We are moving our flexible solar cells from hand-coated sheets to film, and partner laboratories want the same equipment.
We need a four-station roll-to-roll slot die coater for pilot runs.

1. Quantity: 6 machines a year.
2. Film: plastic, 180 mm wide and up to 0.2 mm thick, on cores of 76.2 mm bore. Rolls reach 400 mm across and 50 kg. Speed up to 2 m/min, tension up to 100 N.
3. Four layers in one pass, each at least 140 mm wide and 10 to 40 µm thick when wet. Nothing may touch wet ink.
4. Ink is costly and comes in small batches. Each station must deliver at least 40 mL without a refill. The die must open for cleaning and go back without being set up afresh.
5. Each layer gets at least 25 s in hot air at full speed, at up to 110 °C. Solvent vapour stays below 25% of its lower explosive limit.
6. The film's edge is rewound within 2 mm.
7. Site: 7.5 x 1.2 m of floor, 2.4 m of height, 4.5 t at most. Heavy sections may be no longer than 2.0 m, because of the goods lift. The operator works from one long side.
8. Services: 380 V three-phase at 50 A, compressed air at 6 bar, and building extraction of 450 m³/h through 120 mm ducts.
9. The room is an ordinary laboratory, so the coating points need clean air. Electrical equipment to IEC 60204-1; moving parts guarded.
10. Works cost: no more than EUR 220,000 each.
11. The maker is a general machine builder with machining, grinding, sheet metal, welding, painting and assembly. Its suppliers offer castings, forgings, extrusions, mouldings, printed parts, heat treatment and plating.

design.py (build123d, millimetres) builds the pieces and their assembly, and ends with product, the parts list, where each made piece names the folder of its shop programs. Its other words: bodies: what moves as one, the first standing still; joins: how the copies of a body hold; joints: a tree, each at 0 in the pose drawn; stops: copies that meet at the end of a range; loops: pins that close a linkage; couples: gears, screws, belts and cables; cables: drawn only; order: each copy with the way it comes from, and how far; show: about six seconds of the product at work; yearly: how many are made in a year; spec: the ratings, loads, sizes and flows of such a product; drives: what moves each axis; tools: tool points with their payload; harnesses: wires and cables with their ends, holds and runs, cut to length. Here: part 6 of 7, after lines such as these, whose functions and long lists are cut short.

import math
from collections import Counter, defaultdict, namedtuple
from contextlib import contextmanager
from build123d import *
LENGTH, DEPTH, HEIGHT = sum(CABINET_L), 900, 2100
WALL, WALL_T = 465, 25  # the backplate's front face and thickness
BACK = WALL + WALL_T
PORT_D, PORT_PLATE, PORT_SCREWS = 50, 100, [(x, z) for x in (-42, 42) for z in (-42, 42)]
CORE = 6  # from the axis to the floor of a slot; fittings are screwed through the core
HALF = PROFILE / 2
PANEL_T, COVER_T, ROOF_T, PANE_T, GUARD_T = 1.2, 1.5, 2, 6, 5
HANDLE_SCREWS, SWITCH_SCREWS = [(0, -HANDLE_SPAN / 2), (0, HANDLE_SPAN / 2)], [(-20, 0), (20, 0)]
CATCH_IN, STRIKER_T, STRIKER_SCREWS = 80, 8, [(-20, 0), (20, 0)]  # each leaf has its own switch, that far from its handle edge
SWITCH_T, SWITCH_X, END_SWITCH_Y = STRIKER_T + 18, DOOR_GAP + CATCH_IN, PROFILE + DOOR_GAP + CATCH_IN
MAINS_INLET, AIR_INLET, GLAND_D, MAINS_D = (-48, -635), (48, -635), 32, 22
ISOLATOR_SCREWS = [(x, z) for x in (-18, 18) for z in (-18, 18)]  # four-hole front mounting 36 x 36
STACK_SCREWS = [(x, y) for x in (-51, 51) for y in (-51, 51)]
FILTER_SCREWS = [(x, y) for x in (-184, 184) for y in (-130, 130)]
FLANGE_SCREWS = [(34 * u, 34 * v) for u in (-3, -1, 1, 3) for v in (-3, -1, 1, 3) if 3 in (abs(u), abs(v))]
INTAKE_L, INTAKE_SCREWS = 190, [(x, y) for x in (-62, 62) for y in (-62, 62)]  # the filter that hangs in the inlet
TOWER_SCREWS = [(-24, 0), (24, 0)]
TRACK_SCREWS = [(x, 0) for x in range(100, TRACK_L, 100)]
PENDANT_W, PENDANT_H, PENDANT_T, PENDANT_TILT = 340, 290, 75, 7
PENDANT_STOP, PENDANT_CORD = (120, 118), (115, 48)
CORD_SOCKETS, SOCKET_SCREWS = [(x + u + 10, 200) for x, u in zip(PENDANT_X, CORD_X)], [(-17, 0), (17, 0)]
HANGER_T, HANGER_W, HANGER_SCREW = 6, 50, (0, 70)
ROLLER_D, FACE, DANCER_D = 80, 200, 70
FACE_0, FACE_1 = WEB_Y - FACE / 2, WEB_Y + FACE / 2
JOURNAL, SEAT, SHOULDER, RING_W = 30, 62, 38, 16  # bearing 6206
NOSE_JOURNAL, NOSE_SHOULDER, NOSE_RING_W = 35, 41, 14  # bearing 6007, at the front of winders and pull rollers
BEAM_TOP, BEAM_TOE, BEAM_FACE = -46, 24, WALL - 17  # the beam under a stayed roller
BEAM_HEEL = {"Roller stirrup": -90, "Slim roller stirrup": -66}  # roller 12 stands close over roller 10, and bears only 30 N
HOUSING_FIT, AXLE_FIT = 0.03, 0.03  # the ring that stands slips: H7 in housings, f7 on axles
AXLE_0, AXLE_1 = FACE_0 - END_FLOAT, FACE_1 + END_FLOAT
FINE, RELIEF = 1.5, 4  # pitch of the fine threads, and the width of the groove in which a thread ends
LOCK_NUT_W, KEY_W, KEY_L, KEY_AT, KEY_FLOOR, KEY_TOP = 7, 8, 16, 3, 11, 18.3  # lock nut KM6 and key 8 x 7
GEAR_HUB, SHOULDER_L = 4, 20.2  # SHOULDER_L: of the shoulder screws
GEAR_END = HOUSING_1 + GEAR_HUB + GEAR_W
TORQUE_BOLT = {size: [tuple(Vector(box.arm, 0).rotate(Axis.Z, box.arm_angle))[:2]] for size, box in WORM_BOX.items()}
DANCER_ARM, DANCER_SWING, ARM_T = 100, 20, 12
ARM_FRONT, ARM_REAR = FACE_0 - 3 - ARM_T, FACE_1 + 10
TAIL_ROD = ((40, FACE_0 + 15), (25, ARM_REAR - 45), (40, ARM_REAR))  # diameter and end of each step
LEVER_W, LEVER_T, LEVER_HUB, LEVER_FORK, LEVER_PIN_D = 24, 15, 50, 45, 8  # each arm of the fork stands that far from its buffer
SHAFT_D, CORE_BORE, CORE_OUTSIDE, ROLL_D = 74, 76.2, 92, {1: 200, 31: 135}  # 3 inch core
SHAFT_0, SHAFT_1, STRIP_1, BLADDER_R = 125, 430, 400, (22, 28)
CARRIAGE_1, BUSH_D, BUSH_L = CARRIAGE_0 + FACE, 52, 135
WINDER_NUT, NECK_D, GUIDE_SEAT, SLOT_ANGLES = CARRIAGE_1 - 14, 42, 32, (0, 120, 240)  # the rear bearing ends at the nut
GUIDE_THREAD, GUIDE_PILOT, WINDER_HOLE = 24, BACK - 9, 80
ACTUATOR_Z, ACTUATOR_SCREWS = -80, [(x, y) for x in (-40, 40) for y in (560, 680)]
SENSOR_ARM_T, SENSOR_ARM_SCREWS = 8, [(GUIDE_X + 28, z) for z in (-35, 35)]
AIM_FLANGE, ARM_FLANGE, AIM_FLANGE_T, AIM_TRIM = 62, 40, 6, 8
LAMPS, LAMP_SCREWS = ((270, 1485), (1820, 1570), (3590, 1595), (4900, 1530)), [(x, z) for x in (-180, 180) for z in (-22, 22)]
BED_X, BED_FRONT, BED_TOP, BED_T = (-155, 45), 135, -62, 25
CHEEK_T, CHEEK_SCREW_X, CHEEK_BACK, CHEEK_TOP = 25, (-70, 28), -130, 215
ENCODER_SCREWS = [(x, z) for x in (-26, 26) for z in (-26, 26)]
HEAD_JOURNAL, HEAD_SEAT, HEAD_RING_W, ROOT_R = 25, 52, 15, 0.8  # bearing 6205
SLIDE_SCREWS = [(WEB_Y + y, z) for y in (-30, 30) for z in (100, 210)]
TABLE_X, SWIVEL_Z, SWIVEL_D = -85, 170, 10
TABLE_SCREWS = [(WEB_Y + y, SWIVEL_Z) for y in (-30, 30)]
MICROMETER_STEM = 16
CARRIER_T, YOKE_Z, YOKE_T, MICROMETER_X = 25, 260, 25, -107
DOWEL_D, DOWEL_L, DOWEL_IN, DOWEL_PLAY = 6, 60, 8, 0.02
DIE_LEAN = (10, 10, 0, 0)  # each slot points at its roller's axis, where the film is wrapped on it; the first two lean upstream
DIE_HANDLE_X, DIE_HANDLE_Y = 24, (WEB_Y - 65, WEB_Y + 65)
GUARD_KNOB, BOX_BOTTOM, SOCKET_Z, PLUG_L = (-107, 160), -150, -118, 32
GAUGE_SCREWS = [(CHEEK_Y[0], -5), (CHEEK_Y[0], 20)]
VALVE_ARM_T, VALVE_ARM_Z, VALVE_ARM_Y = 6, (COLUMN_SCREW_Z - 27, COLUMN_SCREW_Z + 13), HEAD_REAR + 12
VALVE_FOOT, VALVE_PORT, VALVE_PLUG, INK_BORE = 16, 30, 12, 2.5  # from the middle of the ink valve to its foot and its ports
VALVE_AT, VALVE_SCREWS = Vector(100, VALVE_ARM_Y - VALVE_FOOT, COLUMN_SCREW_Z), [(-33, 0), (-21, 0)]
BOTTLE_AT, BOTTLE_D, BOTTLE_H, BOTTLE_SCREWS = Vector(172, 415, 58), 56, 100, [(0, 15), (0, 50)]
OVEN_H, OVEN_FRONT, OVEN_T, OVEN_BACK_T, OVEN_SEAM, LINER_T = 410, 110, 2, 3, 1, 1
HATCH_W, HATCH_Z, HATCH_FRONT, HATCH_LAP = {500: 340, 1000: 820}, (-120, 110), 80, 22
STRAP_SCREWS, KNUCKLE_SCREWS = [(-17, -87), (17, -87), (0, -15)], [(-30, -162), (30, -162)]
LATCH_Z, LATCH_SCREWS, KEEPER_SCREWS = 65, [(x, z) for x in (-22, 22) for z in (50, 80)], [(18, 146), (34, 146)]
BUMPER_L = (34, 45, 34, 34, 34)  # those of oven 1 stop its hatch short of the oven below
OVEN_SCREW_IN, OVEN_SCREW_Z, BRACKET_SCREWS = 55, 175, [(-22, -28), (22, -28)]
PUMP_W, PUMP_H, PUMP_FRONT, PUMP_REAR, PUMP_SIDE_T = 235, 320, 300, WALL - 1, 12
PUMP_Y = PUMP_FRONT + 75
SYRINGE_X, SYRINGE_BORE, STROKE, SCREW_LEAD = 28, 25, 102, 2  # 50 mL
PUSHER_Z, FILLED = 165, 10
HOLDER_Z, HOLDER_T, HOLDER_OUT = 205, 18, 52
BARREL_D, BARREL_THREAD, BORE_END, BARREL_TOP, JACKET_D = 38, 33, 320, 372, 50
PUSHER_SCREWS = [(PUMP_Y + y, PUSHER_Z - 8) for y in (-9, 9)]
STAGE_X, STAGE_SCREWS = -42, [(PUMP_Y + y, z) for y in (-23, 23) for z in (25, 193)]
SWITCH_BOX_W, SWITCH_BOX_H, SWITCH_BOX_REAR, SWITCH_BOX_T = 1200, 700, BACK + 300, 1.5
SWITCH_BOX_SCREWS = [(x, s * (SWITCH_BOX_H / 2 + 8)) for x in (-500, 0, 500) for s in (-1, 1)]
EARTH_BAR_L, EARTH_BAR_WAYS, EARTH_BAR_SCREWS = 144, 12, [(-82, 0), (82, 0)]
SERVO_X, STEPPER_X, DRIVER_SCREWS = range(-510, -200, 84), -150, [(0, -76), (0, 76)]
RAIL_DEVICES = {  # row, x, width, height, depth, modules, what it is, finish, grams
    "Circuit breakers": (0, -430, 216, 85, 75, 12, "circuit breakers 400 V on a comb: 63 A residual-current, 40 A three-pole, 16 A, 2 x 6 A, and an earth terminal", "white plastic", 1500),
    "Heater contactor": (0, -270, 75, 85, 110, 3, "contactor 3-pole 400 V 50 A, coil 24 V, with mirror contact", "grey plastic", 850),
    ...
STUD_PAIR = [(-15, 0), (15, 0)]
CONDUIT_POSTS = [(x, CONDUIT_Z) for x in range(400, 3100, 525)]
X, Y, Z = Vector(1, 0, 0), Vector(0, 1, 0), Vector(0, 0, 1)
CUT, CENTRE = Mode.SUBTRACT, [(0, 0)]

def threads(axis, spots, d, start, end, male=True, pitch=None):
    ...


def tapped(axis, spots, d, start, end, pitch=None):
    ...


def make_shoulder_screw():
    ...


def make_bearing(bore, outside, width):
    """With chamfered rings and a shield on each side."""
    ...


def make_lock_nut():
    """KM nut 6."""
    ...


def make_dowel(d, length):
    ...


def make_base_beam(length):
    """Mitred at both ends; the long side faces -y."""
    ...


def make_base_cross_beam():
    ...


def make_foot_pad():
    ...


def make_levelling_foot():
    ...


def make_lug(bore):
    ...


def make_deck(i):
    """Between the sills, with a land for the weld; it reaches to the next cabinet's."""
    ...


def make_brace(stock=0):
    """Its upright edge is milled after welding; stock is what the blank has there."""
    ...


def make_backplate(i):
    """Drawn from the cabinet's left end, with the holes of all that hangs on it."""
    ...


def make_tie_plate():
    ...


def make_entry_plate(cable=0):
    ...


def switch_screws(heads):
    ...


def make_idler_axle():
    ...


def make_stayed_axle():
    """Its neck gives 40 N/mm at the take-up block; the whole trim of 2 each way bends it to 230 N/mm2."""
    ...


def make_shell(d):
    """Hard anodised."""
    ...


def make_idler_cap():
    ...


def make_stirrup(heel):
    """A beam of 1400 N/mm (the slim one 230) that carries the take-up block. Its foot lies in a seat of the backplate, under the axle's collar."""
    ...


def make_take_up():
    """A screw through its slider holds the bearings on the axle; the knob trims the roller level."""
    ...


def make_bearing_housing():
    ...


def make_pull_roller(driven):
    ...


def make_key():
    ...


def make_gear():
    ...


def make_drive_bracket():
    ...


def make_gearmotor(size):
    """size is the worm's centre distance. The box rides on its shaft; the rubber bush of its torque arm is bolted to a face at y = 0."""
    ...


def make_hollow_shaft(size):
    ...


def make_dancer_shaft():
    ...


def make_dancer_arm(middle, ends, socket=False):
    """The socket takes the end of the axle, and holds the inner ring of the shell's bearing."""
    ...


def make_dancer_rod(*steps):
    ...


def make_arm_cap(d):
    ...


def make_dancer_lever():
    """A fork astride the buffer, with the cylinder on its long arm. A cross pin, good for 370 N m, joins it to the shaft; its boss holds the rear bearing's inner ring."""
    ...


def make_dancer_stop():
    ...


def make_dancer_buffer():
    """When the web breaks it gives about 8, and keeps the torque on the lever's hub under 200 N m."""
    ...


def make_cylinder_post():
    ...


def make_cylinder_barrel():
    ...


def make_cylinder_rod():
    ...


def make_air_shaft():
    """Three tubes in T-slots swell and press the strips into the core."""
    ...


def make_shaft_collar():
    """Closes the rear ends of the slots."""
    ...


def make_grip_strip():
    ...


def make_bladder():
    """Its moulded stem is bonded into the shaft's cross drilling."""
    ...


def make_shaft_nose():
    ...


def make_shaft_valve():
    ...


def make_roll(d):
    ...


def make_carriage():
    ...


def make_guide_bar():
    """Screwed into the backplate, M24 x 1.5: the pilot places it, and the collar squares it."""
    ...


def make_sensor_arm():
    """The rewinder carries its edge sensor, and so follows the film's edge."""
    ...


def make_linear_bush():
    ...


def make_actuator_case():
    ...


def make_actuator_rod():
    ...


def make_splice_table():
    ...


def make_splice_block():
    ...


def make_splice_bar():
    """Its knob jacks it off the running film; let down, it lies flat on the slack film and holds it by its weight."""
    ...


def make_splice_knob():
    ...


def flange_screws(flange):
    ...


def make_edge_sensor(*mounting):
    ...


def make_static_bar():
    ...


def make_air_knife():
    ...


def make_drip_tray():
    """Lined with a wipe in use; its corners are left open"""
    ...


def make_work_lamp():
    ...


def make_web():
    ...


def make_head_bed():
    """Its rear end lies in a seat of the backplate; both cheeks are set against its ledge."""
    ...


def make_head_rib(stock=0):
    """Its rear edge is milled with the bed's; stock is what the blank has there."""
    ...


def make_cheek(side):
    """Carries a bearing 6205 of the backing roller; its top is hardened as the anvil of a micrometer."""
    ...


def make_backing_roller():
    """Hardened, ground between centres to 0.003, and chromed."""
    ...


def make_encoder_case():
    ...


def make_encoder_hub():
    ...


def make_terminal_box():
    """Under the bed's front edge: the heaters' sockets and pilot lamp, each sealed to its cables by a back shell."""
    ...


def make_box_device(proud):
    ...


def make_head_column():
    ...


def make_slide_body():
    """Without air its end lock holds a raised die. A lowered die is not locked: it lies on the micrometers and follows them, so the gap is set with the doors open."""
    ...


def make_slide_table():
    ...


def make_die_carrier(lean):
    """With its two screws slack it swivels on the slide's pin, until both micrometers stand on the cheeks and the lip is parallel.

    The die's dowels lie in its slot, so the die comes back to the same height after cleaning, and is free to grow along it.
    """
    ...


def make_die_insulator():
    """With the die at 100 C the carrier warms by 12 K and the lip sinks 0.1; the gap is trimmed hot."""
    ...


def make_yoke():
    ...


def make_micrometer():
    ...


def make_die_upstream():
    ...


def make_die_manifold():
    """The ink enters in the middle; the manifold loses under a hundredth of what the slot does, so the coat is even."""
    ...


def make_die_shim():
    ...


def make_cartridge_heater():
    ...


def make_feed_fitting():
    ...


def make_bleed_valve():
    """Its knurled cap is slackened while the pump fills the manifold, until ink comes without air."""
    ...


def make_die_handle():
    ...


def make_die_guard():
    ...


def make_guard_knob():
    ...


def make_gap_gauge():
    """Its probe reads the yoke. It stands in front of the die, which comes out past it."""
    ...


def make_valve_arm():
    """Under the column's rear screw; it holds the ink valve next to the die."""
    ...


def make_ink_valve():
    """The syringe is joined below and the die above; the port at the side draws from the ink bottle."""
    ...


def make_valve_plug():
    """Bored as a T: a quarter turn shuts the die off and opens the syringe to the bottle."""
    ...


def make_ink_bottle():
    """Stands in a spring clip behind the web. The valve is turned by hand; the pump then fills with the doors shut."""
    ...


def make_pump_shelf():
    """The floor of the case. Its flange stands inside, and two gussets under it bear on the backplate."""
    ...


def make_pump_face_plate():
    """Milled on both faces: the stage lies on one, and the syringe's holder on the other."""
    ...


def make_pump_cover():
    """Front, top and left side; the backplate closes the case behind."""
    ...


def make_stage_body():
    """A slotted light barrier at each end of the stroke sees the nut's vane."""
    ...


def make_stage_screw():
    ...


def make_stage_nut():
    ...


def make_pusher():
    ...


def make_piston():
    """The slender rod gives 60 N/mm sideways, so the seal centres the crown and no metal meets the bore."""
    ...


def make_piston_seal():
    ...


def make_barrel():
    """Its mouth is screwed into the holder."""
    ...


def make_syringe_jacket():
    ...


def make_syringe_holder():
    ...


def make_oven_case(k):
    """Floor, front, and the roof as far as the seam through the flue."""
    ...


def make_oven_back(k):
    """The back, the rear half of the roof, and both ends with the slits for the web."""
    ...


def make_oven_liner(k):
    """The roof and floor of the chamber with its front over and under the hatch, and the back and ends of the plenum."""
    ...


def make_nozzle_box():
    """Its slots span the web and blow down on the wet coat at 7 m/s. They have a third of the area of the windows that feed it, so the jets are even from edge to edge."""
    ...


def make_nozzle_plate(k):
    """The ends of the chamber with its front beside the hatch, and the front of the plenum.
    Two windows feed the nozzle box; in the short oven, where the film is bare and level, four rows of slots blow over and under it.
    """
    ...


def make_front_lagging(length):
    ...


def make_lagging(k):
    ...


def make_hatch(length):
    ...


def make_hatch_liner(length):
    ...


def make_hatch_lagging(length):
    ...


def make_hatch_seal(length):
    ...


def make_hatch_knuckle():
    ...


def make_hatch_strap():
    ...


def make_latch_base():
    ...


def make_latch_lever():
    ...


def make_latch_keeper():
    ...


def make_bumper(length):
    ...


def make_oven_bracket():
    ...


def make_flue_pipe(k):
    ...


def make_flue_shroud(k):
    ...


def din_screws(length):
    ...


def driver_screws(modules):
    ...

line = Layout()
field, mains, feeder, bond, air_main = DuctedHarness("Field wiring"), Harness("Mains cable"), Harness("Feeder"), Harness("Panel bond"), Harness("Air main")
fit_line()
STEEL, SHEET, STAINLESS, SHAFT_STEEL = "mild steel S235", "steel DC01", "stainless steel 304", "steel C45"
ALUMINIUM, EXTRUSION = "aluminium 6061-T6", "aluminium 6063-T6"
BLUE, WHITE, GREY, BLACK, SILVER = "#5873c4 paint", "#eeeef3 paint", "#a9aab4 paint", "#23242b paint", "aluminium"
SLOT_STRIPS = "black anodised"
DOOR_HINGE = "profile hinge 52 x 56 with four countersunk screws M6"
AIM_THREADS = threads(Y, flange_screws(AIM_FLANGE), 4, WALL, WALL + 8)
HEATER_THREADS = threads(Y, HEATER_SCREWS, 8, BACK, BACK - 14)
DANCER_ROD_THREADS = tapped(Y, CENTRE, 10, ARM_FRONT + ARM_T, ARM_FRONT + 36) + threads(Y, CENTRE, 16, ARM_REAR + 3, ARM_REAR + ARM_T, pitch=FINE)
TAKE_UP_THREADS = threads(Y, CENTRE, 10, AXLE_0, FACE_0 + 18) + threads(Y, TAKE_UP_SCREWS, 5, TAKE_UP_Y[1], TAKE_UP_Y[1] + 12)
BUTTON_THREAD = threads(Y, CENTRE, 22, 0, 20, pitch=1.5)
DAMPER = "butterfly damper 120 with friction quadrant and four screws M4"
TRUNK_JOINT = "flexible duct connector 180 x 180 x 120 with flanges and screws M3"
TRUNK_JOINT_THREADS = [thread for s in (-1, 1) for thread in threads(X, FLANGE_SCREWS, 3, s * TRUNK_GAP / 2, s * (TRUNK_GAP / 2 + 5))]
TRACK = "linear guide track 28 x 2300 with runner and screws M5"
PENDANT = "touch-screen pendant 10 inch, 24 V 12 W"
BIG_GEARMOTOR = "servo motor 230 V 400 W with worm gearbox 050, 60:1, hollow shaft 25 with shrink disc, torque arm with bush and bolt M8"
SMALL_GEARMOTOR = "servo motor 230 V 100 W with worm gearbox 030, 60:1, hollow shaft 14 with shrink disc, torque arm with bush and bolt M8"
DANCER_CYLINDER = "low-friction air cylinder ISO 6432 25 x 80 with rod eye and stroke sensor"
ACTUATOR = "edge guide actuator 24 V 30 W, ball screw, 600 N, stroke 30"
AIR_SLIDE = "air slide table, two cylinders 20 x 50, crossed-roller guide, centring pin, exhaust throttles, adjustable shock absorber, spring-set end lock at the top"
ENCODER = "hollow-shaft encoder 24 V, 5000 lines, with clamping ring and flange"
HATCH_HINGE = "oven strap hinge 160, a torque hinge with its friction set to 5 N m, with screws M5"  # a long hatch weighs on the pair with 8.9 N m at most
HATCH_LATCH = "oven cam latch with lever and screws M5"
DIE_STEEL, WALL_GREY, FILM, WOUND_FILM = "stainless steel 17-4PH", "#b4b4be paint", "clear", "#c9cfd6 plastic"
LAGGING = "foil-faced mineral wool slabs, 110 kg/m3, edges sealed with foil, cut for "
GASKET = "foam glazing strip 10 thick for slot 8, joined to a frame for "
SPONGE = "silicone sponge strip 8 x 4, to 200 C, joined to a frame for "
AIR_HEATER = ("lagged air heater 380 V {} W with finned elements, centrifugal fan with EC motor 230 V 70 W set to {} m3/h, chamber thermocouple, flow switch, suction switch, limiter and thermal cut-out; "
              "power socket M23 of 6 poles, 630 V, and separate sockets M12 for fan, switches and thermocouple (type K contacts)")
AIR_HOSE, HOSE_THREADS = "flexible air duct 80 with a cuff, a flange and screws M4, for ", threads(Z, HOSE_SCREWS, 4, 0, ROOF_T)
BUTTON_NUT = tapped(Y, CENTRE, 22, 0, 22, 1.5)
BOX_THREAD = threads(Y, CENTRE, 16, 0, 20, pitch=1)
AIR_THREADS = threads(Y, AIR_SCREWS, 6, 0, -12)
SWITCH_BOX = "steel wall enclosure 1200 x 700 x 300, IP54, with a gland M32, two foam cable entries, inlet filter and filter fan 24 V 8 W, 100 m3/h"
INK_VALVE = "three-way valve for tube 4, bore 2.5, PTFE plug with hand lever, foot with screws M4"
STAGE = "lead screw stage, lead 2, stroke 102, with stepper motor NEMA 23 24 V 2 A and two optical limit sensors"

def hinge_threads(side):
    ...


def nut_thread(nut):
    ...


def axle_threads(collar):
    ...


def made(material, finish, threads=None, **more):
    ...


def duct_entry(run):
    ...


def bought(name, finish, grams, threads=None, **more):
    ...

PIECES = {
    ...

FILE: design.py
    "Pierced entry plate": bought("cable entry plate 100 x 100 with a gland and four screws M4", "#b9bac4 plastic", 65, threads(Y, PORT_SCREWS, 4, 0, 8)),
    # Rollers and main drive
    "Idler axle": made(SHAFT_STEEL, "nickel", axle_threads(WALL)),
    "Stayed axle": made(SHAFT_STEEL, "nickel", axle_threads(BEAM_FACE)),
    "Bearing 6206": {"bought": "BEARING 6206"},
    "Bearing 6007": {"bought": "BEARING 6007"},
    "Idler shell": made(ALUMINIUM, "black anodised"),
    "Idler cap": made(ALUMINIUM, "black anodised", threads(Y, CENTRE, 10, AXLE_0 + RELIEF, FACE_0 + 18)),
    "Take-up block": bought("take-up block 36 x 85 with knob, self-aligning slider, axle screw M10 and screws M5", SILVER, 170, TAKE_UP_THREADS),
    "Roller stirrup": made(ALUMINIUM, "black anodised"),
    "Slim roller stirrup": made(ALUMINIUM, "black anodised"),
    "Bearing housing": made(SHAFT_STEEL, "blackened steel"),
    "Drive roller": made(SHAFT_STEEL, "chrome", tapped(Y, CENTRE, 10, ARM_FRONT + 4, ARM_FRONT + 40) + nut_thread(GEAR_END)),
    "Pull roller": made(SHAFT_STEEL, "chrome", tapped(Y, CENTRE, 10, ARM_FRONT + 4, ARM_FRONT + 40) + nut_thread(GEAR_END)),
    "Hub cap": made(ALUMINIUM, "black anodised", threads(Y, CENTRE, 10, RELIEF, 28)),
    "Roller gear": made(SHAFT_STEEL, "blackened steel"),
    "Parallel key": bought("parallel key DIN 6885 A 8 x 7 x 16", "steel", 7),
    "Lock nut": bought("self-locking lock nut KM6, M30 x 1.5", "steel", 45, tapped(Y, CENTRE, JOURNAL, 0, LOCK_NUT_W, FINE)),
    "Drive bracket": made(STEEL, GREY),
    "Gearmotor 050 case": bought(BIG_GEARMOTOR, "#3a3d46 paint", 5200, threads(Y, TORQUE_BOLT[50], 8, 0, -14)),
    "Gearmotor 050 output": bought(BIG_GEARMOTOR, "steel", 800),
    # Dancers
    "Dancer shaft": made(SHAFT_STEEL, "nickel", tapped(Y, CENTRE, 10, ARM_FRONT + ARM_T, ARM_FRONT + 36)),
    "Dancer rear arm": made(STAINLESS, "stainless steel", tapped(Y, [(-DANCER_ARM, 0), (DANCER_ARM, 0)], 16, 0, ARM_T, FINE)),
    "Dancer front arm": made(STAINLESS, "stainless steel"),
    "Dancer tail rod": made(STAINLESS, "stainless steel", DANCER_ROD_THREADS),
    "Dancer axle": made(SHAFT_STEEL, "nickel", DANCER_ROD_THREADS),
    "Dancer shell": made(ALUMINIUM, "black anodised"),
    "Arm cap": made(ALUMINIUM, "black anodised", threads(Y, CENTRE, 10, RELIEF, 28)),
    "Dancer lever": made(ALUMINIUM, SILVER),
    "Lever pin": {"bought": "ISO2338 8x50"},
    "Dancer buffer": bought("hollow polyurethane buffer 50 x 17 x 25, 80 Shore A", "#c8742c rubber", 52, material="rubber PU"),
    "Cylinder post": made(SHAFT_STEEL, "zinc steel", threads(Y, CENTRE, 12, BACK - RELIEF, BACK - 16)),
    "Dancer stop": made(SHAFT_STEEL, "zinc steel", threads(Y, CENTRE, 12, BACK - RELIEF, BACK - 16)),
    "Dancer cylinder barrel": bought(DANCER_CYLINDER, SILVER, 290),
    "Dancer cylinder rod": bought(DANCER_CYLINDER, "chrome", 160),
    "Shoulder screw": bought("shoulder screw ISO 7379 8 x 20, M6", "blackened steel", 15, threads(Z, CENTRE, 6, -SHOULDER_L, -30)),
    # Winders
    "Guide bar": made(SHAFT_STEEL, "steel", threads(Y, CENTRE, GUIDE_THREAD, GUIDE_PILOT - RELIEF, WALL, pitch=FINE)),
    "Winder carriage": made(ALUMINIUM, SILVER),
    "Linear bush": bought("linear ball bush LM35LUU, 35 x 52 x 135, with wipers", "steel", 800),
    "Guide actuator rod": bought(ACTUATOR, "steel", 300, threads(Y, [(0, ACTUATOR_Z)], 10, BACK, BACK - 15)),
    "Guide actuator case": bought(ACTUATOR, BLACK, 1700, threads(Z, ACTUATOR_SCREWS, 6, -50, -39)),
    "Air shaft": made(SHAFT_STEEL, "chrome", nut_thread(WINDER_NUT)),
    "Shaft collar": made(SHAFT_STEEL, "nickel"),
    "Bladder": bought("flat air tube 20 x 6 x 275 with end seals and a moulded stem, for an expanding shaft", "black rubber", 35, material="rubber"),
    "Grip strip": made(EXTRUSION, SILVER),
    "Shaft nose": made(ALUMINIUM, SILVER),
    "Shaft valve": bought("filling valve M12 for an expanding shaft, spring-closed, thread coated with sealant", "brass", 85, threads(Y, CENTRE, 12, SHAFT_0, SHAFT_0 + 18)),
    "Supply roll": bought("roll of PET film 180 wide on a 3 inch core", WOUND_FILM, 6500, prop=True),
    "Coated roll": bought("roll of coated PET film 180 wide on a 3 inch core", WOUND_FILM, 2200, prop=True),
    "Web": bought("PET film 180 x 0.2", FILM, 700, prop=True, flexible=True, material="PET"),
    # Along the web
    "Splice table": made(STAINLESS, "stainless steel"),
    "Splice pivot block": made(STAINLESS, "stainless steel"),
    "Splice bar": made(STAINLESS, "stainless steel"),
    "Splice knob": bought("thumb screw M6 x 35 with locking patch", "stainless steel", 45, threads(Z, CENTRE, 6, 2, 35)),
    "Edge sensor": bought("ultrasonic edge sensor 24 V 2 W on a flanged stem with screws M4", "black plastic", 260, AIM_THREADS),
    "Sensor arm": made(STEEL, GREY),
    "Rewind edge sensor": bought("ultrasonic edge sensor 24 V 2 W on a long flanged stem with screws M4", "black plastic", 390, threads(Y, flange_screws(ARM_FLANGE), 4, CARRIAGE_1, CARRIAGE_1 + SENSOR_ARM_T)),
    "Static eliminator": bought("ionising bar 260, 24 V 6 W, on a flanged stem with screws M4", "white plastic", 380, AIM_THREADS),
    "Air knife": bought("air knife 220, slot 0.05, on a hollow flanged stem with screws M4", SILVER, 1100, AIM_THREADS),
    "Drip tray": made(STAINLESS, "stainless steel"),
    "Work lamp": bought("LED tube lamp 440, 24 V 8 W, with clips and screws M4", "white plastic", 320, threads(Y, LAMP_SCREWS, 4, 0, 8)),
    # Coating heads
    "Head bed": made(STEEL, "nickel"),
    "Head rib": made(STEEL, "nickel"),
    "Backing roller": made("alloy steel 42CrMo4", "chrome"),
    "Bearing 6205": {"bought": "BEARING 6205"},  # ordered in class P4
    "Front cheek": made(SHAFT_STEEL, "nickel"),
    "Rear cheek": made(SHAFT_STEEL, "nickel"),
    "Terminal box": made(ALUMINIUM, SILVER),
    "Pilot lamp": bought("pilot lamp M16, LED 24 V 0.5 W, with sealed back shell", "#35d060 plastic", 15, BOX_THREAD),
    "Heater socket": bought("panel socket M16 with plug, 7 poles, two of them type K alloy, 250 V 5 A, IP67, with sealed back shell and cable grip", "nickel", 45, BOX_THREAD),
    "Encoder case": bought(ENCODER, SILVER, 380, threads(Y, ENCODER_SCREWS, 4, 0, 8)),
    "Encoder hub": bought(ENCODER, "steel", 60),
    "Head column": made(ALUMINIUM, SILVER),
    "Air slide body": bought(AIR_SLIDE, SILVER, 950, threads(X, SLIDE_SCREWS, 6, CHEEK_BACK, CHEEK_BACK - 12)),
    "Air slide table": bought(AIR_SLIDE, SILVER, 600, tapped(X, TABLE_SCREWS, 8, TABLE_X, TABLE_X - 13)),
    "Die carrier": made(ALUMINIUM, SILVER),
    "Leaning die carrier": made(ALUMINIUM, SILVER),
    "Die insulator": made("phenolic laminate", "#8a5a34 plastic"),
    "Micrometer yoke": made(ALUMINIUM, SILVER),
    "Micrometer head": bought("micrometer stop 0-25 for an axial load of 400 N, with large thimble, lock and carbide tip, stem M16 x 1", "chrome", 480,
                              threads(Z, CENTRE, MICROMETER_STEM, YOKE_Z + YOKE_T, YOKE_Z, pitch=1)),
    "Die upstream half": made(DIE_STEEL, "stainless steel"),
    "Die shim": made(STAINLESS, "stainless steel"),
    "Dowel": {"bought": "ISO2338 6x60", "finish": "stainless steel"},
    "Die manifold half": made(DIE_STEEL, "stainless steel"),
    "Cartridge heater": bought("cartridge heater 10 x 180, 220 V 500 W, with thermocouple and thermal fuse", "stainless steel", 75),
    "Feed fitting": bought("compression fitting M6 for tube 4", "stainless steel", 9, threads(X, CENTRE, 6, 0, -8)),
    "Bleed valve": bought("bleed valve M6 with PTFE seal, knurled cap and hose nipple", "stainless steel", 9, threads(X, CENTRE, 6, 0, -8)),
    "Die handle": bought("bow handle 48 x 48 with captive screws M4", "chrome", 40, threads(Z, [(-DIE_HANDLE_X, 0), (DIE_HANDLE_X, 0)], 4, 0, -7)),
    "Gap gauge": bought("digital gap indicator with spring probe, bracket and screws M4", SILVER, 190, threads(X, GAUGE_SCREWS, 4, BED_X[1], BED_X[1] - 7)),
    "Valve arm": made(STAINLESS, "stainless steel"),
    "Three-way valve": bought(INK_VALVE, "stainless steel", 115, threads(Y, VALVE_SCREWS, 4, VALVE_FOOT, VALVE_FOOT + VALVE_ARM_T + 1)),
    "Valve plug": bought(INK_VALVE, "white plastic", 12),
    "Ink bottle": bought("laboratory bottle 100 mL, GL45, with vented dip-tube cap, wall clip and screws M4", "clear", 190, threads(Y, BOTTLE_SCREWS, 4, WALL - BOTTLE_AT.Y, WALL - BOTTLE_AT.Y + 8)),
    "Die guard": made("acrylic", "clear"),
    "Guard knob": bought("thumb screw M6 x 16", "black plastic", 14, threads(Y, CENTRE, 6, 0, 16)),
    "Gearmotor 030 case": bought(SMALL_GEARMOTOR, "#3a3d46 paint", 1700, threads(Y, TORQUE_BOLT[30], 8, 0, -14)),
    "Gearmotor 030 output": bought(SMALL_GEARMOTOR, "steel", 250),
    # Syringe pumps
    "Pump face plate": made(ALUMINIUM, "black anodised"),
    "Pump shelf": made(STEEL, BLACK),
    "Pump cover": made(SHEET, BLACK),
    "Pump stage body": bought(STAGE, BLACK, 1900, threads(X, STAGE_SCREWS, 5, -PUMP_SIDE_T, -3)),
    "Pump lead screw": bought(STAGE, "steel", 140),
    "Pump stage nut": bought(STAGE, SILVER, 280, tapped(X, PUSHER_SCREWS, 5, -PUMP_SIDE_T - 4.1, -PUMP_SIDE_T - 18)),
    "Pusher": made(ALUMINIUM, SILVER, tapped(Z, [(SYRINGE_X, PUMP_Y)], 8, PUSHER_Z, PUSHER_Z - 30)),
    "Syringe piston": made(STAINLESS, "stainless steel", threads(Z, CENTRE, 8, PUSHER_Z - 3, PUSHER_Z - 16)),
    "Piston seal": bought("O-ring 21.6 x 2 FFKM", "black rubber", 1, material="rubber FFKM"),
    "Syringe holder": made(ALUMINIUM, SILVER, tapped(Z, [(SYRINGE_X, PUMP_Y)], BARREL_THREAD, HOLDER_Z, HOLDER_Z + HOLDER_T, FINE)),
    "Syringe barrel": made(STAINLESS, "stainless steel", threads(Z, CENTRE, BARREL_THREAD, HOLDER_Z + HOLDER_T - RELIEF, HOLDER_Z, pitch=FINE)),
    "Syringe jacket": bought("self-regulating heating jacket 38 x 150, 24 V 8 W, with socket M8", "#4c4856 rubber", 140, material="silicone"),
    # Ovens
    "Short oven case": made(SHEET, BLUE),
    "First oven case": made(SHEET, BLUE),
    "Oven case": made(SHEET, BLUE),
    "Last oven case": made(SHEET, BLUE),
    "Short oven back": made(SHEET, BLUE),
    "First oven back": made(SHEET, BLUE),
    "Rising oven back": made(SHEET, BLUE),
    "Falling oven back": made(SHEET, BLUE),
    "Last oven back": made(SHEET, BLUE),
    "Short oven liner": made(STAINLESS, "stainless steel"),
    "First oven liner": made(STAINLESS, "stainless steel"),
    "Oven liner": made(STAINLESS, "stainless steel"),
    "Last oven liner": made(STAINLESS, "stainless steel"),
    "Short nozzle plate": made(STAINLESS, "stainless steel"),
    "First nozzle plate": made(STAINLESS, "stainless steel"),
    "Rising nozzle plate": made(STAINLESS, "stainless steel"),
    "Falling nozzle plate": made(STAINLESS, "stainless steel"),
    "Last nozzle plate": made(STAINLESS, "stainless steel"),
    "Nozzle box": made(STAINLESS, "stainless steel"),
    "Short oven lagging": bought(LAGGING + "the short oven", SILVER, 3100, material="mineral wool"),
    "First oven lagging": bought(LAGGING + "oven 1", SILVER, 5600, material="mineral wool"),
    "Rising oven lagging": bought(LAGGING + "oven 2", SILVER, 5600, material="mineral wool"),
    "Falling oven lagging": bought(LAGGING + "oven 3", SILVER, 5600, material="mineral wool"),
    "Last oven lagging": bought(LAGGING + "the last oven", SILVER, 5600, material="mineral wool"),
    "Short front lagging": bought(LAGGING + "the short oven's front", SILVER, 200, material="mineral wool"),
    "Front lagging": bought(LAGGING + "a long oven's front", SILVER, 350, material="mineral wool"),
    "Short hatch": made(SHEET, BLUE),
    "Hatch": made(SHEET, BLUE),
    "Short hatch liner": made(STAINLESS, "stainless steel"),
    "Hatch liner": made(STAINLESS, "stainless steel"),
    "Short hatch lagging": bought("foil-faced mineral wool slab 336 x 226 x 24", SILVER, 200, material="mineral wool"),
    "Hatch lagging": bought("foil-faced mineral wool slab 816 x 226 x 24", SILVER, 480, material="mineral wool"),
    "Short hatch seal": bought(SPONGE + "the short hatch", "#b8503a rubber", 10, material="silicone foam"),
    "Hatch seal": bought(SPONGE + "a long hatch", "#b8503a rubber", 20, material="silicone foam"),
    "Hatch hinge knuckle": bought(HATCH_HINGE, "chrome", 190, threads(Y, KNUCKLE_SCREWS, 5, OVEN_FRONT, OVEN_FRONT + 4)),
    "Hatch hinge strap": bought(HATCH_HINGE, "chrome", 260, threads(Y, STRAP_SCREWS, 5, HATCH_FRONT, HATCH_FRONT + 5)),
    "Latch base": bought(HATCH_LATCH, "chrome", 130, threads(Y, LATCH_SCREWS, 5, HATCH_FRONT, HATCH_FRONT + 5)),
    "Latch lever": bought(HATCH_LATCH, "chrome", 240),
    "Latch keeper": bought("keeper of the oven cam latch, with screws M5", "chrome", 110, threads(Y, KEEPER_SCREWS, 5, OVEN_FRONT, OVEN_FRONT + 4)),
    "Hatch bumper": bought("polyurethane buffer 24 x 34 with stud M5", "#d8d6b8 plastic", 18, threads(Y, CENTRE, 5, 0, 4)),
    "Tall hatch bumper": bought("polyurethane buffer 24 x 45 with stud M5", "#d8d6b8 plastic", 23, threads(Y, CENTRE, 5, 0, 4)),
    "Oven bracket": bought("cast angle bracket 80 x 45 x 100 with two screws M8", SILVER, 330, threads(Y, BRACKET_SCREWS, 8, 0, 14)),
    "Flue pipe 0": made(STAINLESS, "stainless steel"),
    "Flue pipe 1": made(STAINLESS, "stainless steel"),
    "Flue pipe 2": made(STAINLESS, "stainless steel"),
    "Flue pipe 3": made(STAINLESS, "stainless steel"),
    "Flue pipe 4": made(STAINLESS, "stainless steel"),
    "Flue shroud 1": made(STAINLESS, "stainless steel"),
    "Flue shroud 2": made(STAINLESS, "stainless steel"),
    "Flue shroud 3": made(STAINLESS, "stainless steel"),
    "Flue shroud 4": made(STAINLESS, "stainless steel"),
    "Small air heater": bought(AIR_HEATER.format(2000, 38), "stainless steel", 8100, HEATER_THREADS),
    "Air heater": bought(AIR_HEATER.format(4000, 75), "stainless steel", 8800, HEATER_THREADS),
    "Small heater impeller": bought(AIR_HEATER.format(2000, 38), SILVER, 350),
    "Fan impeller": bought(AIR_HEATER.format(4000, 75), SILVER, 350),
    "Air hose 0": bought(AIR_HOSE + "oven 0", "grey rubber", 420, HOSE_THREADS, material="silicone"),
    "Air hose 1": bought(AIR_HOSE + "oven 1", "grey rubber", 420, HOSE_THREADS, material="silicone"),
    "Air hose 2": bought(AIR_HOSE + "oven 2", "grey rubber", 420, HOSE_THREADS, material="silicone"),
    "Air hose 3": bought(AIR_HOSE + "oven 3", "grey rubber", 420, HOSE_THREADS, material="silicone"),
    "Air hose 4": bought(AIR_HOSE + "oven 4", "grey rubber", 420, HOSE_THREADS, material="silicone"),
    # Enclosure
    "Corner post": made(EXTRUSION, SILVER, inside=SLOT_STRIPS),
    "Sill rail 1530": made(EXTRUSION, SILVER, inside=SLOT_STRIPS),
    "Sill rail 1550": made(EXTRUSION, SILVER, inside=SLOT_STRIPS),
    "Sill rail 1730": made(EXTRUSION, SILVER, inside=SLOT_STRIPS),
    "Head rail 1": made(EXTRUSION, SILVER, inside=SLOT_STRIPS),
    "Head rail 2": made(EXTRUSION, SILVER, inside=SLOT_STRIPS),
    "Head rail 3": made(EXTRUSION, SILVER, inside=SLOT_STRIPS),
    "Head rail 4": made(EXTRUSION, SILVER, inside=SLOT_STRIPS),
    "Rear rail 1530": made(EXTRUSION, SILVER, inside=SLOT_STRIPS),
    "Rear rail 1550": made(EXTRUSION, SILVER, inside=SLOT_STRIPS),
    "Rear rail 1730": made(EXTRUSION, SILVER, inside=SLOT_STRIPS),
    "Cross rail": made(EXTRUSION, SILVER, inside=SLOT_STRIPS),
    "Mullion": made(EXTRUSION, SILVER, inside=SLOT_STRIPS),
    "Hinge stile": made(EXTRUSION, SILVER, inside=SLOT_STRIPS),
    "Handle stile": made(EXTRUSION, SILVER, inside=SLOT_STRIPS),
    "Door rail 731": made(EXTRUSION, SILVER, inside=SLOT_STRIPS),
    "Door rail 741": made(EXTRUSION, SILVER, inside=SLOT_STRIPS),
    "Door rail 831": made(EXTRUSION, SILVER, inside=SLOT_STRIPS),
    "Door rail 426": made(EXTRUSION, SILVER, inside=SLOT_STRIPS),
    "Door panel 731": made(SHEET, WHITE),
    "Door panel 741": made(SHEET, WHITE),
    "Door panel 831": made(SHEET, WHITE),
    "Door panel 426": made(SHEET, WHITE),
    "Door gasket 731": bought(GASKET + "a door of 731", "light grey rubber", 150, material="foam"),
    "Door gasket 741": bought(GASKET + "a door of 741", "light grey rubber", 150, material="foam"),
    "Door gasket 831": bought(GASKET + "a door of 831", "light grey rubber", 150, material="foam"),
    "Door gasket 426": bought(GASKET + "a door of 426", "light grey rubber", 150, material="foam"),
    "Pane": made("PC", "clear"),
    "End pane": made("PC", "clear"),
    "Door handle": bought("bow handle 425 with sleeve and screws M6", "black plastic", 520, threads(Y, HANDLE_SCREWS, 6, HALF - CORE, HALF + CORE)),
    "Door hinge fixed leaf": bought(DOOR_HINGE, "chrome", 60, hinge_threads(-1)),
    "Door hinge moving leaf": bought(DOOR_HINGE, "chrome", 65, hinge_threads(1)),
    "Door switch": bought("magnetic door catch with coded safety switch 24 V, screws M5", "black plastic", 120, threads(Y, SWITCH_SCREWS, 5, CORE - HALF, -HALF - CORE)),
    "Twin door switch": bought("double-door unit of two magnetic catches with coded safety switches 24 V, screws M5", "black plastic", 260,
                               threads(Y, switch_screws((-SWITCH_X, SWITCH_X)), 5, CORE - HALF, -HALF - CORE)),
    "Door striker": bought("coded actuator with steel strike plate for the door catch, screws M5", "black plastic", 45, threads(Y, STRIKER_SCREWS, 5, CORE - HALF, -HALF - CORE)),
    "Left end panel": made(SHEET, BLUE),
    "Right end panel": made(SHEET, BLUE),
    "End panel gasket": bought(GASKET + "an end panel", "light grey rubber", 130, material="foam"),
    "Push button": bought("push button 22 with guard", "chrome", 45, BUTTON_THREAD),
    "Stop button": bought("emergency stop button 22, latching", "#d8281e plastic", 40, BUTTON_THREAD),
    "Stop button shroud": bought("shroud for a stop button 22", "#f2c418 plastic", 15),
    "Stop button disc": bought("collar for a stop button 22", "#f2c418 plastic", 8),
    "Contact block": bought("contact block 24 V 2 A, two contacts, with fixing nut", "black plastic", 30, BUTTON_NUT),
    "Main switch": bought("lockable handle for a main switch, with four screws M4", "black plastic", 80, threads(Y, ISOLATOR_SCREWS, 4, PANEL_T, 12)),
    "Main switch body": bought("main switch 3-pole 400 V 63 A with overcurrent trip, neutral and earth terminals, in an insulating enclosure IP54 with two glands M32",
                               "grey plastic", 560, tapped(Y, ISOLATOR_SCREWS, 4, 0, 14)),
    "Mains gland": bought("cable gland M32 x 1.5", "black plastic", 45, threads(Y, CENTRE, GLAND_D, 0, 20, pitch=FINE)),
    "Gland nut": bought("lock nut M32 x 1.5", "nickel", 18, tapped(Y, CENTRE, GLAND_D, 0, 5, FINE)),
    "Air inlet": bought("bulkhead fitting M22, push-in 8", "nickel", 45, BUTTON_THREAD),
    "Bulkhead nut": bought("lock nut M22 x 1.5", "nickel", 12, tapped(Y, CENTRE, 22, 0, 5, 1.5)),
    "Rear cover 1530": made(SHEET, WHITE),
    "Rear cover 1550": made(SHEET, WHITE),
    "Rear cover 1730": made(SHEET, WHITE),
    # Roof
    "Filter roof 735": made(SHEET, WHITE),
    "Filter roof 752": made(SHEET, WHITE),
    "Filter roof 840": made(SHEET, WHITE),
    "Stack roof": made(SHEET, WHITE),
    "Plain roof 1": made(SHEET, WHITE),
    "Plain roof 2": made(SHEET, WHITE),
    "Plain roof 3": made(SHEET, WHITE),
    "Plain roof 4": made(SHEET, WHITE),
    "Rear roof 1530": made(SHEET, WHITE),
    "Rear roof 1550": made(SHEET, WHITE),
    "Rear roof 1730": made(SHEET, WHITE),
    "Fan filter unit": bought("fan filter unit 345 x 370, H14, 230 V 45 W, with screws M4", "stainless steel", 7500, threads(Z, FILTER_SCREWS, 4, 0, -6)),
    "Filter plug": bought("rewirable appliance plug C13", "black plastic", 35),
    "Grommet": bought("grommet 6 x 12 for sheet of 2", "black rubber", 1, material="rubber"),
    "Cord socket": bought("flange socket M23, 12 poles, 24 V, with screws M4", "nickel", 60, threads(Z, SOCKET_SCREWS, 4, 0, -6)),
    "Damper body": bought(DAMPER, "stainless steel", 950, threads(Z, STACK_SCREWS, 4, 0, -6)),
    "Damper blade": bought(DAMPER, "stainless steel", 200),
    "Signal tower": bought("signal tower 24 V 5 W, three lamps, with two screws M4", "#f08a28 plastic", 450, threads(Z, TOWER_SCREWS, 4, 0, -6)),
    "Trunk 795": made(SHEET, WHITE),
    "Trunk 1430": made(SHEET, WHITE),
    "Trunk 930": made(SHEET, WHITE),
    "Trunk lid 795": made(SHEET, WHITE),
    "Trunk lid 1430": made(SHEET, WHITE),
    "Trunk lid 930": made(SHEET, WHITE),
    "Trunk leg": made(SHEET, WHITE),
    "Trunk cover": bought("duct end cover 224 x 224 with screws M3", "zinc steel", 900, threads(X, FLANGE_SCREWS, 3, 0, 5)),
    "Intake filter": bought("pleated air filter cartridge 156 x 190, F9, 1 m2, for 340 m3/h, with gasketed flange and screws M3", "white plastic", 550, threads(Z, INTAKE_SCREWS, 3, 0, -5)),
    "Trunk collars": bought(TRUNK_JOINT, WHITE, 2100, TRUNK_JOINT_THREADS),
    "Trunk sleeve": bought(TRUNK_JOINT, "#e8541e rubber", 160, material="silicone"),
    "Trunk elbow": bought("flanged duct elbow 80 with screws M3", "zinc steel", 900, threads(Y, [(-50, 0), (50, 0)], 3, 0, -5)),
    # Pendants
    "Pendant track": bought(TRACK, "black anodised", 1100, threads(Y, TRACK_SCREWS, 5, HALF - CORE, HALF + CORE)),
    "Pendant runner": bought(TRACK, SILVER, 150, tapped(Y, CENTRE, 8, -24, -12.5)),
    "Pendant hanger": made(STAINLESS, "stainless steel"),
    "Pendant case": bought(PENDANT, "#707684 plastic", 1400, tapped(Y, [HANGER_SCREW], 8, PENDANT_T, PENDANT_T - 12) + tapped(Y, [PENDANT_STOP], 22, 0, 30, FINE)),
    "Touch screen": bought(PENDANT, "#cdd2ee plastic", 200),
    # Switchgear and air
    "Switch plate": made("galvanised steel DX51D", "zinc steel"),
    "Switch box": bought(SWITCH_BOX, "light grey paint", 25000, tapped(Y, SWITCH_BOX_SCREWS, 6, SWITCH_BOX_REAR, SWITCH_BOX_REAR - 6)),
    "Switch box lid": bought("lid of the wall enclosure, with gasket and six captive screws M6", "light grey paint", 11000, threads(Y, SWITCH_BOX_SCREWS, 6, SWITCH_BOX_REAR, SWITCH_BOX_REAR - 8)),
    "DIN rail 1100": bought("DIN rail 35 x 7.5 x 1100 with screws M4", "zinc steel", 370, threads(Y, din_screws(1100), 4, 0, -6)),
    "DIN rail 670": bought("DIN rail 35 x 7.5 x 670 with screws M4", "zinc steel", 225, threads(Y, din_screws(670), 4, 0, -6)),
    "Panel duct": duct_entry("Panel duct"),
    "Left ducts": duct_entry("Left ducts"),
    "Right ducts": duct_entry("Right ducts"),
    "Feeder conduit": bought("steel conduit 40 x 3150 with a bend, two glands and six spacer clamps M8", "zinc steel", 6000, threads(Y, CONDUIT_POSTS, 8, BACK, BACK - 14)),
    "Servo drive": bought("multi-axis servo drive 230 V 16 A: four modules of 2 x 400 W on a common bus with one supply, with safe torque off", "dark grey plastic", 6400,
                          threads(Y, driver_screws(SERVO_X), 4, 0, -6)),
    "Stepper drive": bought("stepper drive 24 V, four axes of 2 A", "black plastic", 900, threads(Y, DRIVER_SCREWS, 4, 0, -6)),
    "Circuit breakers": bought(*RAIL_DEVICES["Circuit breakers"][6:]),
    "Heater contactor": bought(*RAIL_DEVICES["Heater contactor"][6:]),
    "Drive contactor": bought(*RAIL_DEVICES["Drive contactor"][6:]),
    "Safety relay": bought(*RAIL_DEVICES["Safety relay"][6:]),
    "Power supply": bought(*RAIL_DEVICES["Power supply"][6:]),
    "Controller": bought(*RAIL_DEVICES["Controller"][6:]),
    "Solid-state relays": bought(*RAIL_DEVICES["Solid-state relays"][6:]),
    "Terminals": bought(*RAIL_DEVICES["Terminals"][6:]),
    "Earth bar": bought("earth bar, 12 ways to 25 mm2, with screws M4", "brass", 380, threads(Y, EARTH_BAR_SCREWS, 4, 0, -6)),

    "Earth stud": bought("pair of earth studs M6 with link, nuts and contact washers", "brass", 45, threads(Y, STUD_PAIR, 6, 0, -12)),
    "Earth screw": bought("earth screw M5 x 45 with serrated flange, contact washers and nut", "stainless steel", 10, threads(Z, CENTRE, 5, -ROOF_T, -45)),
    "Panel earth stud": bought("earth weld stud M6 x 24 with collar", "steel", 14, material=STEEL),
    "Air set": bought("air set G1/4: lockable valve, filter, regulator to 8 bar and monitored safety dump valve 24 V 4 W with soft start", SILVER, 1400, AIR_THREADS),
    "Valve island": bought("valve island 24 V 10 W: five solenoid valves, two proportional regulators, and regulators for the air knives and for lowering the dies", "dark grey plastic", 1900, AIR_THREADS),
    **{name: {"bought": size, "finish": "stainless steel"} for name, size in line.screw_sizes.items()},
}
for piece_name, entry in PIECES.items():
    if "bought" not in entry:
        entry["folder"] = piece_name.lower().replace(" ", "_")


def copies(piece, shape):
    return [place * shape for place in line.places[piece]]


if __name__ == "__main__":
    assembly = Compound(children=[
        *copies("Base beam 1530", make_base_beam(1530)),  # Base beam 1530
        *copies("Base beam 1550", make_base_beam(1550)),  # Base beam 1550
        *copies("Base beam 1730", make_base_beam(1730)),  # Base beam 1730
        *copies("Base end beam", make_base_beam(DEPTH)),  # Base end beam
        *copies("Base cross beam", make_base_cross_beam()),  # Base cross beam
        *copies("Foot pad", make_foot_pad()),  # Foot pad
        *copies("Levelling foot", make_levelling_foot()),  # Levelling foot
        *copies("Coupling lug", make_lug(9)),  # Coupling lug
        *copies("Tapped coupling lug", make_lug(8)),  # Tapped coupling lug
        *copies("Deck 1530", make_deck(0)),  # Deck 1530
        *copies("Deck 1550", make_deck(1)),  # Deck 1550
        *copies("Deck 1730", make_deck(3)),  # Deck 1730
        *copies("Brace", make_brace()),  # Brace
        *copies("Backplate 1", make_backplate(0)),  # Backplate 1
        *copies("Backplate 2", make_backplate(1)),  # Backplate 2
        *copies("Backplate 3", make_backplate(2)),  # Backplate 3
        *copies("Backplate 4", make_backplate(3)),  # Backplate 4
        *copies("Tie plate", make_tie_plate()),  # Tie plate
        *copies("Cable entry plate", make_entry_plate()),  # Cable entry plate
        *copies("Pierced entry plate", make_entry_plate(12)),  # Pierced entry plate
        *copies("Idler axle", make_idler_axle()),  # Idler axle
        *copies("Stayed axle", make_stayed_axle()),  # Stayed axle
        *copies("Bearing 6206", make_bearing(JOURNAL, SEAT, RING_W)),  # Bearing 6206
        *copies("Bearing 6007", make_bearing(NOSE_JOURNAL, SEAT, NOSE_RING_W)),  # Bearing 6007
        *copies("Idler shell", make_shell(ROLLER_D)),  # Idler shell
        *copies("Idler cap", make_idler_cap()),  # Idler cap
        *copies("Take-up block", make_take_up()),  # Take-up block
        *copies("Roller stirrup", make_stirrup(BEAM_HEEL["Roller stirrup"])),  # Roller stirrup
        *copies("Slim roller stirrup", make_stirrup(BEAM_HEEL["Slim roller stirrup"])),  # Slim roller stirrup
        *copies("Bearing housing", make_bearing_housing()),  # Bearing housing
        *copies("Drive roller", make_pull_roller(True)),  # Drive roller
        *copies("Pull roller", make_pull_roller(False)),  # Pull roller
        *copies("Hub cap", make_arm_cap(60)),  # Hub cap
        *copies("Roller gear", make_gear()),  # Roller gear
        *copies("Parallel key", make_key()),  # Parallel key
        *copies("Lock nut", make_lock_nut()),  # Lock nut
        *copies("Drive bracket", make_drive_bracket()),  # Drive bracket
        *copies("Gearmotor 050 case", make_gearmotor(50)),  # Gearmotor 050 case
        *copies("Gearmotor 050 output", make_hollow_shaft(50)),  # Gearmotor 050 output
        *copies("Dancer shaft", make_dancer_shaft()),  # Dancer shaft
        *copies("Dancer rear arm", make_dancer_arm(JOURNAL, 16)),  # Dancer rear arm
        *copies("Dancer front arm", make_dancer_arm(10.5, 10.5, socket=True)),  # Dancer front arm
        *copies("Dancer tail rod", make_dancer_rod(*TAIL_ROD)),  # Dancer tail rod
        *copies("Dancer axle", make_dancer_rod((JOURNAL - AXLE_FIT, AXLE_1), (SHOULDER, ARM_REAR))),  # Dancer axle
        *copies("Dancer shell", make_shell(DANCER_D)),  # Dancer shell
        *copies("Arm cap", make_arm_cap(42)),  # Arm cap
        *copies("Dancer lever", make_dancer_lever()),  # Dancer lever
        *copies("Lever pin", make_dowel(LEVER_PIN_D, LEVER_HUB)),  # Lever pin
        *copies("Dancer buffer", make_dancer_buffer()),  # Dancer buffer
        *copies("Cylinder post", make_cylinder_post()),  # Cylinder post
        *copies("Dancer stop", make_dancer_stop()),  # Dancer stop
        *copies("Dancer cylinder barrel", make_cylinder_barrel()),  # Dancer cylinder barrel
        *copies("Dancer cylinder rod", make_cylinder_rod()),  # Dancer cylinder rod
        *copies("Shoulder screw", make_shoulder_screw()),  # Shoulder screw
        *copies("Guide bar", make_guide_bar()),  # Guide bar
        *copies("Winder carriage", make_carriage()),  # Winder carriage
        *copies("Linear bush", make_linear_bush()),  # Linear bush
        *copies("Guide actuator rod", make_actuator_rod()),  # Guide actuator rod
        *copies("Guide actuator case", make_actuator_case()),  # Guide actuator case
        *copies("Air shaft", make_air_shaft()),  # Air shaft
        *copies("Shaft collar", make_shaft_collar()),  # Shaft collar
        *copies("Bladder", make_bladder()),  # Bladder
        *copies("Grip strip", make_grip_strip()),  # Grip strip
        *copies("Shaft nose", make_shaft_nose()),  # Shaft nose
        *copies("Shaft valve", make_shaft_valve()),  # Shaft valve
        *copies("Supply roll", make_roll(ROLL_D[1])),  # Supply roll
        *copies("Coated roll", make_roll(ROLL_D[31])),  # Coated roll
        *copies("Web", make_web()),  # Web
        *copies("Splice table", make_splice_table()),  # Splice table
        *copies("Splice pivot block", make_splice_block()),  # Splice pivot block
        *copies("Splice bar", make_splice_bar()),  # Splice bar
        *copies("Splice knob", make_splice_knob()),  # Splice knob
        *copies("Edge sensor", make_edge_sensor()),  # Edge sensor
        *copies("Sensor arm", make_sensor_arm()),  # Sensor arm
        *copies("Rewind edge sensor", make_edge_sensor(CARRIAGE_1, CARRIAGE_1 + SENSOR_ARM_T + 12, ARM_FLANGE)),  # Rewind edge sensor
        *copies("Static eliminator", make_static_bar()),  # Static eliminator
        *copies("Air knife", make_air_knife()),  # Air knife
        *copies("Drip tray", make_drip_tray()),  # Drip tray
        *copies("Work lamp", make_work_lamp()),  # Work lamp
        *copies("Head bed", make_head_bed()),  # Head bed
        *copies("Head rib", make_head_rib()),  # Head rib
        *copies("Backing roller", make_backing_roller()),  # Backing roller
        *copies("Bearing 6205", make_bearing(HEAD_JOURNAL, HEAD_SEAT, HEAD_RING_W)),  # Bearing 6205
        *copies("Front cheek", make_cheek(-1)),  # Front cheek
        *copies("Rear cheek", make_cheek(1)),  # Rear cheek
        *copies("Terminal box", make_terminal_box()),  # Terminal box
        *copies("Pilot lamp", make_box_device(6)),  # Pilot lamp
        *copies("Heater socket", make_box_device(PLUG_L)),  # Heater socket
        *copies("Encoder case", make_encoder_case()),  # Encoder case
        *copies("Encoder hub", make_encoder_hub()),  # Encoder hub
        *copies("Head column", make_head_column()),  # Head column
        *copies("Air slide body", make_slide_body()),  # Air slide body
        *copies("Air slide table", make_slide_table()),  # Air slide table
        *copies("Die carrier", make_die_carrier(DIE_LEAN[-1])),  # Die carrier
        *copies("Leaning die carrier", make_die_carrier(DIE_LEAN[0])),  # Leaning die carrier
        *copies("Die insulator", make_die_insulator()),  # Die insulator
        *copies("Micrometer yoke", make_yoke()),  # Micrometer yoke
        *copies("Micrometer head", make_micrometer()),  # Micrometer head
        *copies("Die upstream half", make_die_upstream()),  # Die upstream half
        *copies("Die shim", make_die_shim()),  # Die shim
        *copies("Dowel", make_dowel(DOWEL_D, DOWEL_L)),  # Dowel
        *copies("Die manifold half", make_die_manifold()),  # Die manifold half
        *copies("Cartridge heater", make_cartridge_heater()),  # Cartridge heater
        *copies("Feed fitting", make_feed_fitting()),  # Feed fitting
        *copies("Bleed valve", make_bleed_valve()),  # Bleed valve
        *copies("Die handle", make_die_handle()),  # Die handle
        *copies("Gap gauge", make_gap_gauge()),  # Gap gauge
        *copies("Valve arm", make_valve_arm()),  # Valve arm
        *copies("Three-way valve", make_ink_valve()),  # Three-way valve
        *copies("Valve plug", make_valve_plug()),  # Valve plug
        *copies("Ink bottle", make_ink_bottle()),  # Ink bottle
        *copies("Die guard", make_die_guard()),  # Die guard
        *copies("Guard knob", make_guard_knob()),  # Guard knob
        *copies("Gearmotor 030 case", make_gearmotor(30)),  # Gearmotor 030 case
        *copies("Gearmotor 030 output", make_hollow_shaft(30)),  # Gearmotor 030 output
        *copies("Pump face plate", make_pump_face_plate()),  # Pump face plate
        *copies("Pump shelf", make_pump_shelf()),  # Pump shelf
        *copies("Pump cover", make_pump_cover()),  # Pump cover
        *copies("Pump stage body", make_stage_body()),  # Pump stage body
        *copies("Pump lead screw", make_stage_screw()),  # Pump lead screw
        *copies("Pump stage nut", make_stage_nut()),  # Pump stage nut
        *copies("Pusher", make_pusher()),  # Pusher
        *copies("Syringe piston", make_piston()),  # Syringe piston
        *copies("Piston seal", make_piston_seal()),  # Piston seal
        *copies("Syringe holder", make_syringe_holder()),  # Syringe holder
        *copies("Syringe barrel", make_barrel()),  # Syringe barrel
        *copies("Syringe jacket", make_syringe_jacket()),  # Syringe jacket
        *copies("Short oven case", make_oven_case(0)),  # Short oven case
        *copies("First oven case", make_oven_case(1)),  # First oven case
        *copies("Oven case", make_oven_case(2)),  # Oven case
        *copies("Last oven case", make_oven_case(4)),  # Last oven case
        *copies("Short oven back", make_oven_back(0)),  # Short oven back
        *copies("First oven back", make_oven_back(1)),  # First oven back
        *copies("Rising oven back", make_oven_back(2)),  # Rising oven back
        *copies("Falling oven back", make_oven_back(3)),  # Falling oven back
        *copies("Last oven back", make_oven_back(4)),  # Last oven back
        *copies("Short oven liner", make_oven_liner(0)),  # Short oven liner
        *copies("First oven liner", make_oven_liner(1)),  # First oven liner
        *copies("Oven liner", make_oven_liner(2)),  # Oven liner
        *copies("Last oven liner", make_oven_liner(4)),  # Last oven liner
        *copies("Short nozzle plate", make_nozzle_plate(0)),  # Short nozzle plate
        *copies("First nozzle plate", make_nozzle_plate(1)),  # First nozzle plate
        *copies("Rising nozzle plate", make_nozzle_plate(2)),  # Rising nozzle plate
        *copies("Falling nozzle plate", make_nozzle_plate(3)),  # Falling nozzle plate
        *copies("Last nozzle plate", make_nozzle_plate(4)),  # Last nozzle plate
        *copies("Nozzle box", make_nozzle_box()),  # Nozzle box
        *copies("Short oven lagging", make_lagging(0)),  # Short oven lagging
        *copies("First oven lagging", make_lagging(1)),  # First oven lagging
        *copies("Rising oven lagging", make_lagging(2)),  # Rising oven lagging
        *copies("Falling oven lagging", make_lagging(3)),  # Falling oven lagging
        *copies("Last oven lagging", make_lagging(4)),  # Last oven lagging
        *copies("Short front lagging", make_front_lagging(500)),  # Short front lagging
        *copies("Front lagging", make_front_lagging(1000)),  # Front lagging
        *copies("Short hatch", make_hatch(500)),  # Short hatch
        *copies("Hatch", make_hatch(1000)),  # Hatch
        *copies("Short hatch liner", make_hatch_liner(500)),  # Short hatch liner
        *copies("Hatch liner", make_hatch_liner(1000)),  # Hatch liner
        *copies("Short hatch lagging", make_hatch_lagging(500)),  # Short hatch lagging
        *copies("Hatch lagging", make_hatch_lagging(1000)),  # Hatch lagging
        *copies("Short hatch seal", make_hatch_seal(500)),  # Short hatch seal
        *copies("Hatch seal", make_hatch_seal(1000)),  # Hatch seal
        *copies("Hatch hinge knuckle", make_hatch_knuckle()),  # Hatch hinge knuckle
        *copies("Hatch hinge strap", make_hatch_strap()),  # Hatch hinge strap
        *copies("Latch base", make_latch_base()),  # Latch base
        *copies("Latch lever", make_latch_lever()),  # Latch lever
        *copies("Latch keeper", make_latch_keeper()),  # Latch keeper
        *copies("Hatch bumper", make_bumper(BUMPER_L[0])),  # Hatch bumper
        *copies("Tall hatch bumper", make_bumper(BUMPER_L[1])),  # Tall hatch bumper
        *copies("Oven bracket", make_oven_bracket()),  # Oven bracket
        *copies("Flue pipe 0", make_flue_pipe(0)),  # Flue pipe 0
        *copies("Flue pipe 1", make_flue_pipe(1)),  # Flue pipe 1
        *copies("Flue pipe 2", make_flue_pipe(2)),  # Flue pipe 2
        *copies("Flue pipe 3", make_flue_pipe(3)),  # Flue pipe 3
        *copies("Flue pipe 4", make_flue_pipe(4)),  # Flue pipe 4
        *copies("Flue shroud 1", make_flue_shroud(1)),  # Flue shroud 1
        *copies("Flue shroud 2", make_flue_shroud(2)),  # Flue shroud 2
        *copies("Flue shroud 3", make_flue_shroud(3)),  # Flue shroud 3
        *copies("Flue shroud 4", make_flue_shroud(4)),  # Flue shroud 4
